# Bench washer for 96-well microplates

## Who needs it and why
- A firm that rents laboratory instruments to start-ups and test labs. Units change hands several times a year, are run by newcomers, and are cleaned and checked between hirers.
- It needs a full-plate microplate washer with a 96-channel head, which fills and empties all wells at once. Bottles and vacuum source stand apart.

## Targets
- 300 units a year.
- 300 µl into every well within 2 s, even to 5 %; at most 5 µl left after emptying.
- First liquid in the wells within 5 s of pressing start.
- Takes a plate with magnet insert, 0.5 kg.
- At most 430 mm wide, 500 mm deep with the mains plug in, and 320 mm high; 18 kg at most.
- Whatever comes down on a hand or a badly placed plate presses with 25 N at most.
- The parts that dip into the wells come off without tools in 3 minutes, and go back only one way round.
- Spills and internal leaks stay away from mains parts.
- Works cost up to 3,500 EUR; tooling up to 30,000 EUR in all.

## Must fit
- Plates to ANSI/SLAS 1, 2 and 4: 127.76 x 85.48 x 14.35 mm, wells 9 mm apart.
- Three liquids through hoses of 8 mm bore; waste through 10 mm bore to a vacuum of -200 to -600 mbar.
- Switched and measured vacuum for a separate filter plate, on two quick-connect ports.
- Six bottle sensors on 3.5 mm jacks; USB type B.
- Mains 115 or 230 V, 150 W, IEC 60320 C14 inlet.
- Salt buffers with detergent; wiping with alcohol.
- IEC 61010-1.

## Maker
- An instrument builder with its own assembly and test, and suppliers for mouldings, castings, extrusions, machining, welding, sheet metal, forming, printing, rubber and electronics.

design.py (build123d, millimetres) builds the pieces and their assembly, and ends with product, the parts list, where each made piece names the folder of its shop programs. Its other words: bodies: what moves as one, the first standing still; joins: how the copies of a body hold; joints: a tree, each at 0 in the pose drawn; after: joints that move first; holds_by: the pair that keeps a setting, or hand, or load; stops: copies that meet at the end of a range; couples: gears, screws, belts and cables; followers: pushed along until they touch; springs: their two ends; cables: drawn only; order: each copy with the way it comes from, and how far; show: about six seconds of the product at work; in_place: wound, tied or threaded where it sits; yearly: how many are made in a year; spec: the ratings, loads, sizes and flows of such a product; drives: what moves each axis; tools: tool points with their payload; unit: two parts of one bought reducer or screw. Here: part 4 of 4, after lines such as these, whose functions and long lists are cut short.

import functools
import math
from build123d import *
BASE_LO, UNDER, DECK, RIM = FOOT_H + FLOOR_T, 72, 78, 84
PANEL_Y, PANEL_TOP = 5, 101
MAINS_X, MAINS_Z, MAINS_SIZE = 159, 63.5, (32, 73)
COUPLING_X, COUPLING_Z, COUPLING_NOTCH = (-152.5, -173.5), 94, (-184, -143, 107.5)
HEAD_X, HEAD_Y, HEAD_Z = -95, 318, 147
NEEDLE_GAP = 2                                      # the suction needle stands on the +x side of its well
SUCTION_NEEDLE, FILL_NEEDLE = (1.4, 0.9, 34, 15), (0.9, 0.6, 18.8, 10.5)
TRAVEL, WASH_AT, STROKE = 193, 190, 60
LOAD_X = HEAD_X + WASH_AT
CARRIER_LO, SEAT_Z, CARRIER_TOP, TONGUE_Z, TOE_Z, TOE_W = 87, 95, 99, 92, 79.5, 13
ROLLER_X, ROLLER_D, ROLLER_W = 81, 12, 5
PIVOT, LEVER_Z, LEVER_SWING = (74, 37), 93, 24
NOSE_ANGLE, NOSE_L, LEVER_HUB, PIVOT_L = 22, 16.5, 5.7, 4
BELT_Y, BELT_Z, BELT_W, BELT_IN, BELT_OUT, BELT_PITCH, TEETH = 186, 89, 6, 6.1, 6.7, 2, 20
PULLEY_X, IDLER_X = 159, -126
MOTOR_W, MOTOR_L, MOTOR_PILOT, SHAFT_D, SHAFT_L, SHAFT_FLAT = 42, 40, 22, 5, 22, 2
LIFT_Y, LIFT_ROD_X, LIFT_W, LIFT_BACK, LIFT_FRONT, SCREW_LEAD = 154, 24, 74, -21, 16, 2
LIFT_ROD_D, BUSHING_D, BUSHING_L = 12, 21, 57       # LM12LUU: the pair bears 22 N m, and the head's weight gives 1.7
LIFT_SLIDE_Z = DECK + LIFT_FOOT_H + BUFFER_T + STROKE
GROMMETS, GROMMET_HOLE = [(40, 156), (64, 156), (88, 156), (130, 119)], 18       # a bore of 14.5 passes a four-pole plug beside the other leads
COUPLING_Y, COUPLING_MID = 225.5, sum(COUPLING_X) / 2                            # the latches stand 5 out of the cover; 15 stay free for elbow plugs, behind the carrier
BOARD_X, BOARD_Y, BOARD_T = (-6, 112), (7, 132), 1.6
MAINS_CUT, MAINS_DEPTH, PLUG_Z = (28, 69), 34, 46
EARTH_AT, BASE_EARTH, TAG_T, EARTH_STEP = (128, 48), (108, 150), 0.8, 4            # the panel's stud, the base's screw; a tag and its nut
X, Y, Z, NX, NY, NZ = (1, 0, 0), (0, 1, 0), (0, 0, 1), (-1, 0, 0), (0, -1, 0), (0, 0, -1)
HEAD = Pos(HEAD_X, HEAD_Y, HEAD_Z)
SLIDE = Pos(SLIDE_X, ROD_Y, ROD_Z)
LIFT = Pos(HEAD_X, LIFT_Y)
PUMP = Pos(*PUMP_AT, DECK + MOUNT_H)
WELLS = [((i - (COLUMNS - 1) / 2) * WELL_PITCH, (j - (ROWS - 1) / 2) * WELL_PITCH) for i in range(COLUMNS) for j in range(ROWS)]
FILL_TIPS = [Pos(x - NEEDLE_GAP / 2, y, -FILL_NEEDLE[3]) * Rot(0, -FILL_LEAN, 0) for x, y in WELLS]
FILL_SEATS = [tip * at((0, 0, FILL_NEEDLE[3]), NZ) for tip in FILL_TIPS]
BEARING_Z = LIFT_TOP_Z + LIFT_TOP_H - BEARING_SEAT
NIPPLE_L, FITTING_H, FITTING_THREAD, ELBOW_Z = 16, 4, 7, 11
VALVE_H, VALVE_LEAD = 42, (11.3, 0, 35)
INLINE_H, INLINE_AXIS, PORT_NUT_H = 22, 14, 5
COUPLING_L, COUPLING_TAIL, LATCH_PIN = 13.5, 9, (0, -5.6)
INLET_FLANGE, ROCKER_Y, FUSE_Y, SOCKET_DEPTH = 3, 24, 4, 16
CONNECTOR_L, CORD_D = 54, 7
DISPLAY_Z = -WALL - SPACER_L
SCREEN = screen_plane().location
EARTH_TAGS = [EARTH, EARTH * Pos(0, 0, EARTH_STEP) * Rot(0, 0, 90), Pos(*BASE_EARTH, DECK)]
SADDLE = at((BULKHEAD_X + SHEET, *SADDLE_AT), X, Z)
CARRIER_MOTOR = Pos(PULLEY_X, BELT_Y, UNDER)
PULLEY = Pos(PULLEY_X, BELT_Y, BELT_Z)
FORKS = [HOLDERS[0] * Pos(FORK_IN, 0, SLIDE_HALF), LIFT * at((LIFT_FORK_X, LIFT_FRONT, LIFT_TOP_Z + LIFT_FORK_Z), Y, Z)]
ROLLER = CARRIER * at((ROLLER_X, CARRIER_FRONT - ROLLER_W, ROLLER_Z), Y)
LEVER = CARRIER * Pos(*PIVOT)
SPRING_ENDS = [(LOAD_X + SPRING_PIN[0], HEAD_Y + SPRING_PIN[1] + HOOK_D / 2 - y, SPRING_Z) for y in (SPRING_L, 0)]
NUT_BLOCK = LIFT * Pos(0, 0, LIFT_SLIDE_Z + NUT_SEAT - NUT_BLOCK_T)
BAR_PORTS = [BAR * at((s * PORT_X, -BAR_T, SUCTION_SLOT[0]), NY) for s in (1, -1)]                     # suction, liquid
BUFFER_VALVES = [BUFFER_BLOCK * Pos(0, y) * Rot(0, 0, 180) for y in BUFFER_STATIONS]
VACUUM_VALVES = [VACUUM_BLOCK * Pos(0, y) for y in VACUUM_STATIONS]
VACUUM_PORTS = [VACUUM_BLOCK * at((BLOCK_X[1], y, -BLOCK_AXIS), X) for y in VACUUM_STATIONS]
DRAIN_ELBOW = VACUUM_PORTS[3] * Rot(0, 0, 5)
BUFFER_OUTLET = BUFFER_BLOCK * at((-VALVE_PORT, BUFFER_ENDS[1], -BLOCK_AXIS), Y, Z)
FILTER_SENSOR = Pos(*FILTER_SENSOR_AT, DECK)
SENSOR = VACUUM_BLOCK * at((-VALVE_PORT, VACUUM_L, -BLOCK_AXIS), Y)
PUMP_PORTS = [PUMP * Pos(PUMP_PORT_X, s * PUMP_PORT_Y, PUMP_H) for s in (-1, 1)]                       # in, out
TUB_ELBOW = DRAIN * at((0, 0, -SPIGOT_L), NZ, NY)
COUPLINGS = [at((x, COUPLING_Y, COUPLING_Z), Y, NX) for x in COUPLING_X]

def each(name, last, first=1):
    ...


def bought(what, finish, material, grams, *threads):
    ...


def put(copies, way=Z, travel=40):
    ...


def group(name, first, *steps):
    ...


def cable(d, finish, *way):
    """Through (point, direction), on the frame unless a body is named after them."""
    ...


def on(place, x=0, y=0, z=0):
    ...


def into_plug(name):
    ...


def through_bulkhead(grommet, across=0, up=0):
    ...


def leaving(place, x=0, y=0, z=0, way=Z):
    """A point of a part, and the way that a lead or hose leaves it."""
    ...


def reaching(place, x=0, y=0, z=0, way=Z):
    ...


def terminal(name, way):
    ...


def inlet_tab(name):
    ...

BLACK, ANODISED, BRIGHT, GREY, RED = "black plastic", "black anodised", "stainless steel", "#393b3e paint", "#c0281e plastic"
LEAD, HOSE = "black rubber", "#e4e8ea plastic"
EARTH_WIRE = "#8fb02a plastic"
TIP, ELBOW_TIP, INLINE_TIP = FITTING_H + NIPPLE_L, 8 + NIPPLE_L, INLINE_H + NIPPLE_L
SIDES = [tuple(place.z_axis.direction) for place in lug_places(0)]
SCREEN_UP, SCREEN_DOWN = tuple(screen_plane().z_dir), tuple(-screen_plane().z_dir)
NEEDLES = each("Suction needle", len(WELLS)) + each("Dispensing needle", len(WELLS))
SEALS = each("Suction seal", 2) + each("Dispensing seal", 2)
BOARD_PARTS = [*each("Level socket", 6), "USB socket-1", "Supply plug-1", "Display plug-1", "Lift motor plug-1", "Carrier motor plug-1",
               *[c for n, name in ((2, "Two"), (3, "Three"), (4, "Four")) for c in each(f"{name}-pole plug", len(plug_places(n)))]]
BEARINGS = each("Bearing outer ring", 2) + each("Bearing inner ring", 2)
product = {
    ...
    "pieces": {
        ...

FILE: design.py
        "Display plug": bought("JST ZH header and plug, 4 poles, 1 A", "white plastic", "PA6 V0", 0.3),
        "Lift motor plug": bought("JST PH header and plug, 4 poles, 2 A", "white plastic", "PA6 V0", 0.6),
        "Carrier motor plug": bought("JST XA latching header and plug, 4 poles, 3 A", "white plastic", "PA6 V0", 1),
        "Supply plug": bought("JST VH header and plug, 2 poles, 10 A", "white plastic", "PA6 V0", 2),
    },
    "bodies": {
        "frame": ["Base-1"],
        "carrier": ["Carrier-1", "Carrier slide-1", *each("Carrier screw", 2), *each("Slide bush", 2), "Belt clamp-1", *each("Belt clamp screw", 2), "Home flag-1",
                    *each("Flag screw", 2), "Roller stud-1", "Lever pivot-1", "Spring pin-1", "Lever spring-1"],
        "lever": ["Centring lever-1", "Spring anchor-1"],
        "roller": ["Roller-1"],
        "pulley": ["Carrier rotor-1", "Pulley-1", "Pulley set screw-1"],
        "idler": ["Idler wheel-1"],
        "lift screw": ["Lift rotor-1", "Coupler-1", *each("Coupler set screw", 2), "Lead screw-1", *each("Bearing inner ring", 2), "Bearing spacer-1", "Lock nut-1"],
        "lift nut": ["Nut block-1", "Lead nut-1", *each("Lead nut screw", 4)],
        "lift": ["Lift slide-1", *each("Ball bushing", 2), "Home flag-2", *each("Flag screw", 4, 3), "Arm-1", *each("Arm dowel", 2),
                 *each("Arm screw", 4), "Clamp disc-1", *each("Disc screw", 3), *each("Levelling screw", 3), *each("Bar screw", 2), "Clamp knob-1", "Head body-1", *NEEDLES, *SEALS,
                 *each("Head insert", 5), "Head flange-1", *each("Flange screw", 4), "Guide pin-1", "Tubing bar-1", "Bar plug-1", "Tie rod-1", "Key rod-1", "Front plate-1", *each("Hand screw", 2),
                 "Suction barb-1", "Hose barb-1"],
    },
    "joins": [
        *[[c, "Floor plate-1", "press"] for c in each("Foot nut", 4)],
        *[[c, "Rear panel-1", "press"] for c in [*each("Panel nut", 7), "Earth stud-1"]],
        *[[c, "Head body-1", "glue"] for c in NEEDLES],
        *[[c, "Head body-1", "press"] for c in each("Head insert", 5)],          # knurled, and melted in with a hot tip
        *[[c, "Carrier slide-1", "press"] for c in each("Slide bush", 2)],
        *[[c, "Lift slide-1", "press"] for c in each("Arm dowel", 2)],
        *[[c, "Lift slide-1", "glue"] for c in each("Ball bushing", 2)],
        *[[c, "Lift foot-1", "press"] for c in each("Lift rod", 2)],
        *[[c, "Base-1", "press"] for c in each("Lift dowel", 2)],
        *[[f"Carrier buffer-{i}", f"Rod holder-{i}", "glue"] for i in (1, 2)],
        *[[f"Lift buffer-{i}", "Lift foot-1" if i < 3 else "Lift top-1", "glue"] for i in (1, 2, 3, 4)],
        *[[c, "Base-1", "snap"] for c in each("Deck grommet", 3)],
        *[[c, "Bulkhead-1", "snap"] for c in each("Grommet", 4)],
        *[[c, "Main board-1", "solder"] for c in BOARD_PARTS],
        *[["Shield-1", c, "rests"] for c in each("Shield pin", 2)],
        ["Spring pin-1", "Carrier-1", "press"], ["Bar plug-1", "Tubing bar-1", "press"], ["Gallery plug-1", "Buffer block-1", "press"],
        *[[c, "Base-1", "glue"] for c in [*each("Glide strip", 2), "Drain spigot-1"]], ["Priming tub-1", "Base-1", "rests"],
        ["Floor strip-1", "Floor plate-1", "glue"], ["Bezel-1", "Cover-1", "glue"], ["Screen gasket-1", "Bezel-1", "glue"], ["Wire saddle-1", "Bulkhead-1", "snap"],
        ["Mains inlet-1", "Rear panel-1", "snap"], ["Mains connector-1", "Mains inlet-1", "press"],     # the cord is plugged in, and held by its contacts
    ],
    "joints": [
        {"name": "carrier", "type": "slide", "on": "frame", "moves": "carrier", "at": tuple(SLIDE.position), "axis": NX, "range": [0, TRAVEL]},
        {"name": "pulley", "type": "hinge", "on": "frame", "moves": "pulley", "at": tuple(PULLEY.position), "axis": Z},
        {"name": "idler", "type": "hinge", "on": "frame", "moves": "idler", "at": (IDLER_X, BELT_Y, BELT_Z), "axis": Z},
        {"name": "roller", "type": "hinge", "on": "carrier", "moves": "roller", "at": tuple(on(ROLLER, z=ROLLER_W / 2)), "axis": Y},
        {"name": "lever", "type": "hinge", "on": "carrier", "moves": "lever", "at": tuple(on(LEVER, z=LEVER_Z + PIVOT_L / 2)), "axis": Z, "range": [0, LEVER_SWING]},
        # The lift has its whole stroke over the tub; over a plate the controller stops it at the wells' floor.
        {"name": "lift", "type": "slide", "on": "frame", "moves": "lift nut", "at": tuple(NUT_BLOCK.position), "axis": NZ, "range": [0, STROKE]},
        # What the needles meet holds the slide up, while the nut sinks on. Freed, the slide falls back onto the nut's block.
        {"name": "break-away", "type": "slide", "on": "lift nut", "moves": "lift", "at": (HEAD_X, LIFT_Y, LIFT_SLIDE_Z + BUSHING_L / 2), "axis": Z, "range": [0, STROKE],
         "after": {"lift": STROKE}, "holds_by": "load"},
        {"name": "lift screw", "type": "hinge", "on": "frame", "moves": "lift screw", "at": (HEAD_X, LIFT_Y, BEARING_Z), "axis": Z},
    ],
    "stops": [
        {"joint": "carrier", "at": 0, "between": ["Carrier slide-1", "Carrier buffer-1"]},
        {"joint": "carrier", "at": TRAVEL, "between": ["Carrier slide-1", "Carrier buffer-2"]},
        {"joint": "lift", "at": 0, "between": ["Lift slide-1", "Lift buffer-3"]},
        {"joint": "lift", "at": STROKE, "between": ["Lift slide-1", "Lift buffer-1"]},
        {"joint": "break-away", "at": 0, "between": ["Lift slide-1", "Nut block-1"]},
        {"joint": "break-away", "at": STROKE, "between": ["Lift slide-1", "Lift buffer-3"]},
        {"joint": "lever", "at": LEVER_SWING, "between": ["Centring lever-1", "Carrier-1"]},
    ],
    "couples": [
        {"follows": "pulley", "drive": "carrier", "ratio": 360 / (TEETH * BELT_PITCH), "between": ["Pulley-1", "Belt clamp-1"], "belt": "Belt-1"},
        {"follows": "idler", "drive": "pulley", "between": ["Idler wheel-1", "Pulley-1"], "belt": "Belt-1"},
        {"follows": "roller", "drive": "carrier", "between": ["Roller-1", "Glide strip-1"], "friction": True},
        {"follows": "lift screw", "drive": "lift", "ratio": 360 / SCREW_LEAD, "between": ["Lead screw-1", "Lead nut-1"], "unit": True},
    ],
    "followers": [{"joint": "lever", "between": ["Centring lever-1", "Lever post-1"], "toward": 1}],
    "springs": [{"copy": "Lever spring-1", "from": ["lever", SPRING_ENDS[0]], "to": ["carrier", SPRING_ENDS[1]]}],
    "drives": [
        {"joint": "carrier", "by": ["Carrier motor-1", "Carrier rotor-1"], "rated": 10, "peak": 21, "speed": 100, "brake": False},      # capped at 0.4 A
        # The board's shunts cap this motor at 0.1 A: 0.0333 N m, which the screw (36 % efficient) turns into 38 N. Only upward does it reach the head.
        {"joint": "lift", "by": ["Lift motor-1", "Lift rotor-1"], "rated": 28, "peak": 38, "speed": 20, "brake": False},
    ],
    "tools": [{"on": "Carrier-1", "at": (LOAD_X, HEAD_Y, SEAT_Z), "payload_kg": 0.5}],
    # Mains, 230 V 0.8 A: cord, inlet (filter, two fuses, two-pole switch), supply.
    # The earth goes to the panel's stud under a nut of its own, and from the second tag there to the supply and the base.
    # 24 V, 6.2 A, from the supply to the board and its 4 A fuse. The rocker cuts it all. Behind the fuse:
    #   the converter, and a short-proof TMC2226 for each stepper (carrier 0.4 A a phase, lift 0.1 A), which reports a stall to the controller;
    #   through a 2 A fuse, the pump (1.3 A), which has a speed input and a tacho;
    #   through a 1.5 A fuse, the eight valves (0.17 A, four at a time at most), each with a short-proof low-side switch and a diode.
    # 5 V, 1 A, from the board's converter: touch display (serial), two home switches, flow, vacuum and filter sensors (inputs of the controller).
    # 3.3 V, 0.1 A, from its regulator: the controller, the six level sockets and the USB port.
    "cables": [
        cable(CORD_D, "#a9a79c plastic", ((MAINS_X, PANEL_Y - INLET_FLANGE - CONNECTOR_L, PLUG_Z), NY), ((MAINS_X, -96, 25), (0, -1, -1)), ((MAINS_X, -140, CORD_D / 2), NY)),
        cable(2.4, "#6b4226 plastic", inlet_tab("L"), terminal("L", Y)),
        cable(2.4, "#2456b0 plastic", inlet_tab("N"), terminal("N", Y)),
        cable(2.4, EARTH_WIRE, inlet_tab("PE"), ((144, 60, 50), NX), ((EARTH_AT[0], 42, 56), NY), reaching(EARTH_TAGS[0], 0, -10, TAG_T)),
        cable(2.4, EARTH_WIRE, leaving(EARTH_TAGS[1], 0, -10, TAG_T), ((138, 34, 60), (0, 0.5, 1)), ((148, 46, 81), (0.5, 0.6, 1)), terminal("PE", Y)),
        cable(2.4, EARTH_WIRE, leaving(EARTH_TAGS[1], 0, 10, TAG_T), ((122, 34, 60), (0.1, 0.4, 1)), ((123, 45, 78), (-0.1, 0.8, 1)), ((113.5, 64, 83), (-0.1, 1, 0)), ((113, 124, 82), Y),
              reaching(EARTH_TAGS[2], 0, -12, TAG_T, (0.2, -1, 0.2))),
        *[cable(2.4, colour, terminal(name, NY), ((x, 52, 104), (-1, 0, 1.4)), ((x - 18, 70, 122), Y), ((x - 18, 90, 117), (0, 1, -0.5)), ((x - 18, *into_plug("supply")[0][1:]), NZ))
          for name, colour, x in (("+V", RED, 120), ("-V2", LEAD, 124))],
        cable(3.5, LEAD, leaving(CARRIER_MOTOR, -MOTOR_W / 2, 0, 5 - MOTOR_L, NX), ((92, 164, 44), (-1, -0.7, 0.5)), ((64, 150, 68), Z), ((64, 150, 82), Z), ((66, 151, 102), Z), ((70, 138.5, 114), (0.3, -1, 0)), into_plug("carrier motor")),
        cable(3.5, LEAD, leaving(LIFT, MOTOR_W / 2, 0, DECK + 5 - MOTOR_L, X), ((36, 150, 44), X), ((60, 150, 68), Z), ((60, 150, 82), Z), ((58, 151, 102), Z), ((54, 138.5, 114), (-0.3, -1, 0)), into_plug("lift motor")),
        cable(2.4, LEAD, leaving(FORKS[0], 0, -6.2, 7, NY), ((134, 188, 114), (-1, -0.6, 0.3)), ((100, 156, 122), (-0.4, -1, 0)), into_plug("carrier fork")),
        cable(2.4, LEAD, leaving(FORKS[1], 3, 4, 7, X), ((-66, 179, 241), X), ((-40, 186, 208), (0.3, 0.1, -1)), ((-17, 188, 164), (0.8, -0.4, -1)), (on(SADDLE, 2, 0, 7), NY), ((16, 138, 136), (1, -0.6, -0.8)), into_plug("lift fork")),
        # The display's lead has a loop, so that the cover lifts off before it is unplugged.
        cable(3.5, LEAD, leaving(SCREEN, 50, 18, DISPLAY_Z - BOARD_T - 2, X), ((-31, 172, 240), (0.2, 0.6, -1)), ((-27, 182, 200), (0.1, 0.1, -1)), ((-19, 182, 162), (0.7, -0.3, -1)), (on(SADDLE, -2, 0, 5), NY),
              ((24, 122, 152), (1, -0.7, 0)), ((84, 76, 146), NY), ((54, 46, 138), NX), ((22, 84, 128), Y), into_plug("display")),

        *[cable(2.4, LEAD, leaving(seat, *VALVE_LEAD, X), ((-54, GROMMETS[g][0] + 1.5 * s, GROMMETS[g][1]), X), *through_bulkhead(g, 1.5 * s), into_plug(name))
          for seat, name, g, s in zip(VACUUM_VALVES, ("vent", "filtration", "suction", "drain"), (0, 0, 2, 2), (-1, 1, -1, 1))],
        *[cable(2.4, LEAD, leaving(seat, *VALVE_LEAD, X), ((-94, 63 + y / 2, z), way), ((-52, GROMMETS[1][0] + y, GROMMETS[1][1] + up), X), *through_bulkhead(1, y, up), into_plug(f"liquid {i + 1}"))
          for i, (seat, y, up, z, way) in enumerate(zip(BUFFER_VALVES, (-1.5, 1.5, 0), (-1, -1, 1.7), (123, 144, 172), ((1, 0, 1), X, (1, 0, -0.6))))],
        cable(2.4, LEAD, leaving(PUMP_PORTS[0], 14, 0, INLINE_AXIS, X), ((-96, 78, 150), (1, 0.2, 0)), ((-52, GROMMETS[2][0], GROMMETS[2][1] + 2.3), X), *through_bulkhead(2, 0, 2.3), into_plug("flow sensor")),
        cable(2.4, LEAD, leaving(PUMP_PORTS[1], VALVE_H, 0, INLINE_AXIS, X), ((-84, 106, 146), (1, 0.5, -0.3)), ((-46, 125, 127), (1, 0.3, -0.5)), *through_bulkhead(3, -1.5, 1.5), into_plug("dispense")),
        cable(2.8, LEAD, leaving(PUMP, 18, 0, 45), ((-84, 102, 150), (1, 0.7, 0)), ((-46, 128, 129), (1, 0.4, -0.5)), *through_bulkhead(3, 1.5, 1.5), into_plug("pump")),
        cable(2.4, LEAD, leaving(SENSOR, z=22), ((-35, 151, 106), (-1, 0, 0.5)), ((-44, 141, 113), (0, -1, 0.4)), *through_bulkhead(3, 1.5, -1.5), into_plug("vacuum sensor")),
        cable(2.4, LEAD, leaving(FILTER_SENSOR, z=24), ((-146, 119, 122), (1, -0.2, 0)), ((-64, 119, 122), X), *through_bulkhead(3, -1.5, -1.5), into_plug("filter sensor")),
        # Silicone hoses, each under a clamping nut at both ends. From the buffer block to the flow sensor on the pump's inlet:
        cable(9, HOSE, leaving(BUFFER_OUTLET, ELBOW_TIP, 0, ELBOW_Z, X), ((-122, 44, 85), X), ((-91, 46, 118), Z), ((-91, 48, 172), Z), ((-126, 59.5, 210), (-1, 0.33, 0)),
              reaching(PUMP_PORTS[0], z=INLINE_TIP)),
        # From the dispense valve and the vacuum block to the tubing bar. Each stands beside the lift in a loop that rolls down as the head sinks.
        cable(9, HOSE, leaving(PUMP_PORTS[1], z=INLINE_TIP), ((-153, 136, 246), (0.2, 1, 0), "lift"), ((-145, 171, 206), NZ, "lift"),
              ((-134, 203, 169), (0.6, 1, -0.25), "lift"), (*reaching(BAR_PORTS[1], z=TIP), "lift")),
        cable(12, HOSE, leaving(VACUUM_PORTS[2], z=TIP), ((-36, 120, 246), (-0.2, 1, 0), "lift"), ((-45, 162, 206), NZ, "lift"),
              ((-57, 196, 169), (-0.55, 1, -0.25), "lift"), (*reaching(BAR_PORTS[0], z=TIP), "lift")),
        # From the tub's spigot to the vacuum block.
        cable(9, HOSE, leaving(TUB_ELBOW, ELBOW_TIP, 0, ELBOW_Z, X), ((-88, 262, 35), (1, -0.7, 0)), ((-33, 196, 35), NY), ((-33, 161, 70), Z), ((-33, 161, 110), Z),
              reaching(DRAIN_ELBOW, ELBOW_TIP, 0, ELBOW_Z, X)),
        # Filtration: the blue line draws the vacuum through its valve, which vents the plate through the check valve when off; the red line brings it to the filter sensor.
        cable(6, HOSE, leaving(COUPLINGS[0], z=-COUPLING_TAIL - NIPPLE_L, way=NZ), ((COUPLING_MID + 2, 174, 75), (-0.2, -0.3, -1)), ((COUPLING_MID + 6, 142, 46), (0.3, -1, 0)),
              ((-96, 44, 46), NY), ((-96, 16, 74), Z), ((-96, 15, 156), Z), ((-61, 33, 195), (1, 0.55, 0)), reaching(VACUUM_PORTS[1], z=TIP)),
        cable(6, HOSE, leaving(COUPLINGS[1], z=-COUPLING_TAIL - NIPPLE_L, way=NZ), reaching(FILTER_SENSOR, 0, 5 + NIPPLE_L, COUPLING_Z - DECK, Y)),
    ],
    # Set screws, studs, shoulder screws, the spring anchor, the guide pin and the head's two rods go in with a thread lock that suits the part.
    "order": [
        {"put": ["Base-1"]},
        put(each("Glide strip", 2)), put(each("Deck grommet", 3)), put(each("Shield pin", 2), Y), put(each("Lift dowel", 2)), put("Lever post-1"), put(each("Post screw", 2)),

        put(["Carrier motor-1", "Carrier rotor-1"], NZ, 100), put(each("Carrier motor screw", 4)), put("Pulley-1"), put("Pulley set screw-1", Y, 12),
        group("idler", "Idler plate-1", put(["Idler stud-1", "Idler wheel-1"])),
        put("@idler"), put(each("Idler screw", 2)), {"put": ["Belt-1"], "in_place": "wound"},        # laid over both wheels, then drawn taut by the idler
        group("slide", "Carrier slide-1", put("Slide bush-1", X), put("Slide bush-2", NX), put("Home flag-1"), put(each("Flag screw", 2))),
        group("left holder", "Rod holder-1", put("Carrier buffer-1", NX), put("Home switch-1"), put(each("Switch screw", 2))),
        group("right holder", "Rod holder-2", put("Carrier buffer-2", X)),
        group("guide", "Carrier rod-1", put("@slide", X, 110), put("@left holder", X), put("@right holder", NX), put(each("Holder set screw", 2))),
        put("@guide"), put(each("Holder screw", 4)), {"put": ["Belt clamp-1"], "path": [(0, -2, 0), (0, 0, 40)]}, put(each("Belt clamp screw", 2), NY, 9),
        group("carrier", "Carrier-1", put(["Roller stud-1", "Roller-1"], Y), put("Centring lever-1"),
              put(["Lever pivot-1", "Spring anchor-1"]), put("Lever spring-1", Y), put("Spring pin-1")),
        put("@carrier"), put(each("Carrier screw", 2)),

        group("lift foot", "Lift foot-1", put(each("Lift rod", 2)), put(["Lift motor-1", "Lift rotor-1"], NZ), put(each("Lift motor screw", 4)),
              put("Coupler-1"), put("Coupler set screw-1", Y), put(each("Lift buffer", 2), Z, 150)),
        put("@lift foot", Z, 80), put(each("Lift foot screw", 4)),
        group("lead screw", "Nut block-1", put(["Lead screw-1", "Lead nut-1"], NZ, 90), put(each("Lead nut screw", 4), NZ)),
        put("@lead screw", Z, 150), put("Coupler set screw-2", Y, 12),
        group("lift slide", "Lift slide-1", put(each("Ball bushing", 2), Z, 60), put(each("Arm dowel", 2), Y), put("Home flag-2"), put(each("Flag screw", 4, 3))),
        put("@lift slide", Z, 150),
        group("lift top", "Lift top-1", put(each("Lift buffer", 4, 3), NZ), put("Home switch-2", Y), put(each("Switch screw", 4, 3), Y)),
        put("@lift top"), put(BEARINGS[0::2]), put(BEARINGS[1::2]), put("Bearing retainer-1"), put(each("Retainer screw", 2)), put("Bearing spacer-1"), put("Lock nut-1"),
        {"put": ["Lift column-1"], "path": [(0, 0, 6), (0, -8, 0), (0, 0, 170)]}, put(each("Column screw", 4), NY), put(each("Rod set screw", 2), Y, 20),
        group("arm", "Arm-1", put(each("Levelling screw", 3)), put("Clamp disc-1"), put(each("Disc screw", 3))),
        put("@arm", Y), put(each("Arm screw", 4), Y, 20),

        # The spigot is bonded and sealed with epoxy.
        group("spigot", "Drain spigot-1", put("Drain ring-1")), put("@spigot"), put("Tub elbow-1", NZ),
        # Valve and sensor are screwed in on the bench, backed off until their leads face +x, and locked by their nuts.
        group("flow sensor", "Flow sensor-1", put("Port nut-1", NZ)), group("dispense valve", "Dispense valve-1", put("Port nut-2", NZ)),
        group("pump", "Pump-1", put("@dispense valve"), put("@flow sensor")),
        put(each("Pump mount", 4)), put("@pump", Z, 160), put(each("Pump screw", 4)), put("Filter sensor-1"),
        group("buffer block", "Buffer block-1", put(each("Inlet barb", 3), NY), put("Gallery plug-1"), put("Outlet elbow-1", NZ), put(each("Valve", 3), X), put(each("Valve screw", 6), X, 50)),
        put("@buffer block", Z, 120), put(each("Buffer block screw", 2), NZ),
        group("vacuum block", "Vacuum block-1", put("Waste barb-1", NY), put("Vacuum sensor-1", Y), put(["Vent filter-1", "Filtration barb-1", "Suction barb-2", "Drain elbow-1"]), put("Check valve-1"),
              put([*each("Valve", 6, 4), "Filtration valve-1"], NX), put(each("Valve screw", 14, 7), NX, 50)),
        group("bulkhead", "Bulkhead-1", put([*each("Grommet", 4), "Wire saddle-1"], X), put("@vacuum block", NX), put(each("Vacuum block screw", 2), X)),
        group("couplings", "Coupling panel-1", put(["Blue coupling-1", "Blue coupling latch-1"], Y), put(["Red coupling-1", "Red coupling latch-1"], Y), put(each("Coupling nut", 2), NY)),
        put("@couplings"), put(each("Coupling panel screw", 2)),

        group("rear panel", "Rear panel-1", put(each("Panel nut", 7), Y), put("Earth stud-1", NY), *[put(f"Earth {c}", Y) for c in ("tag-1", "nut-1", "tag-2", "nut-2")], put("Mains inlet-1", NY, 50)),
        put("@rear panel", Z, 100), put(each("Panel screw", 4), NY), put("@bulkhead", Z, 100), put(each("Bulkhead screw", 3)),
        put("Earth tag-3"), put("Earth screw-1"), put("Power supply-1"), put(each("Supply screw", 4), NZ), put(each("Standoff", 5)),
        group("board", "Main board-1", put(BOARD_PARTS)),
        {"put": ["@board"], "path": [(0, 10, 0), (0, 0, 80)]}, put(each("Socket nut", 6), NY), put(each("Board screw", 5)),
        # The strip is bonded with silicone, and a bead on each end seals it to the base's walls.
        group("floor", "Floor plate-1", put("Floor strip-1"), put(each("Foot nut", 4)), put(each("Foot", 4), NZ)),
        put("@floor", NZ), put(each("Floor screw", 6), NZ),

        group("bar", "Tubing bar-1", put("Bar plug-1", NZ), put(["Suction barb-1", "Hose barb-1"], NY), put(["Tie rod-1", "Key rod-1"], Y)),
        put("@bar", Y, 100), put(each("Bar screw", 2)),
        # The needles slide into their holes, and are bonded with epoxy as they stand on a ground plate: the dispensing needles with the head on two gauge blocks
        # of 10.5, then the suction needles with it on two of 15. That sets each kind's tips within 0.05 of one plane. Then the head is flushed and leak-tested.
        group("head", "Head body-1", put(each("Head insert", 5)), put(NEEDLES[len(WELLS):], tuple(FILL_SEATS[0].z_axis.direction)), put(NEEDLES[:len(WELLS)], NZ), put("Head flange-1"),
              put([*each("Flange screw", 4), "Guide pin-1"]), *[put(c, (NY, Y)[i % 2]) for i, c in enumerate(SEALS)]),
        put("@head", Y, 130), put("Front plate-1", Y), put(each("Hand screw", 2), Y), put("Clamp knob-1"),
        group("bezel", "Bezel-1", put("Screen gasket-1", SCREEN_DOWN, 20)),
        # The spacers lock the screws in the cover, so the display is changed from inside, with the bezel left on.
        group("cover", "Cover-1", put(each("Display screw", 4), SCREEN_UP), put(each("Display spacer", 4), SCREEN_DOWN, 20),
              put(["Touch screen-1", "Display board-1"], SCREEN_DOWN, 30), put(each("Display nut", 4), SCREEN_DOWN, 20), put("@bezel", SCREEN_UP)),
        put("@cover", Z, 200), put(each("Cover rear screw", 3), NY), put(each("Cover side screw", 2), SIDES[0]), put(each("Cover side screw", 4, 3), SIDES[2]),
        {"put": ["Priming tub-1"], "path": [(0, 0, 25), (0, 120, 0)]}, put("Shield-1", Z, 220), put("Mains connector-1", NY),
    ],
    "show": [
        {"move": {"carrier": WASH_AT}, "seconds": 1.9},                          # the plate goes under the head
        {"move": {"lift": 33}, "seconds": 1.7},                                  # the needles empty and fill the wells
        {"move": {"lift": 0}, "seconds": 1.7},
        {"move": {"carrier": WASH_AT - 8}, "seconds": 0.2},                      # shaking
        {"move": {"carrier": WASH_AT}, "seconds": 0.2},
        {"move": {"carrier": 0}, "seconds": 1.9},
        {"move": {"lift": STROKE}, "seconds": 3},                                # the head soaks in the tub
    ],
    "spec": {"grams": 15000, "size": [388, 430, 288], "volts": 230, "watts": 150,
             "flows": [{"of": "water", "bar": 1, "in": tuple(on(BAR_PORTS[1], z=TIP - 2)), "out": tuple(on(HEAD * FILL_TIPS[0], z=1)), "bore": 0.5},
                       {"of": "water", "in": tuple(on(HEAD, WELLS[0][0] + NEEDLE_GAP / 2, WELLS[0][1], 1 - SUCTION_NEEDLE[3])), "out": tuple(on(BAR_PORTS[0], z=TIP - 2)), "bore": 0.9}]},
}
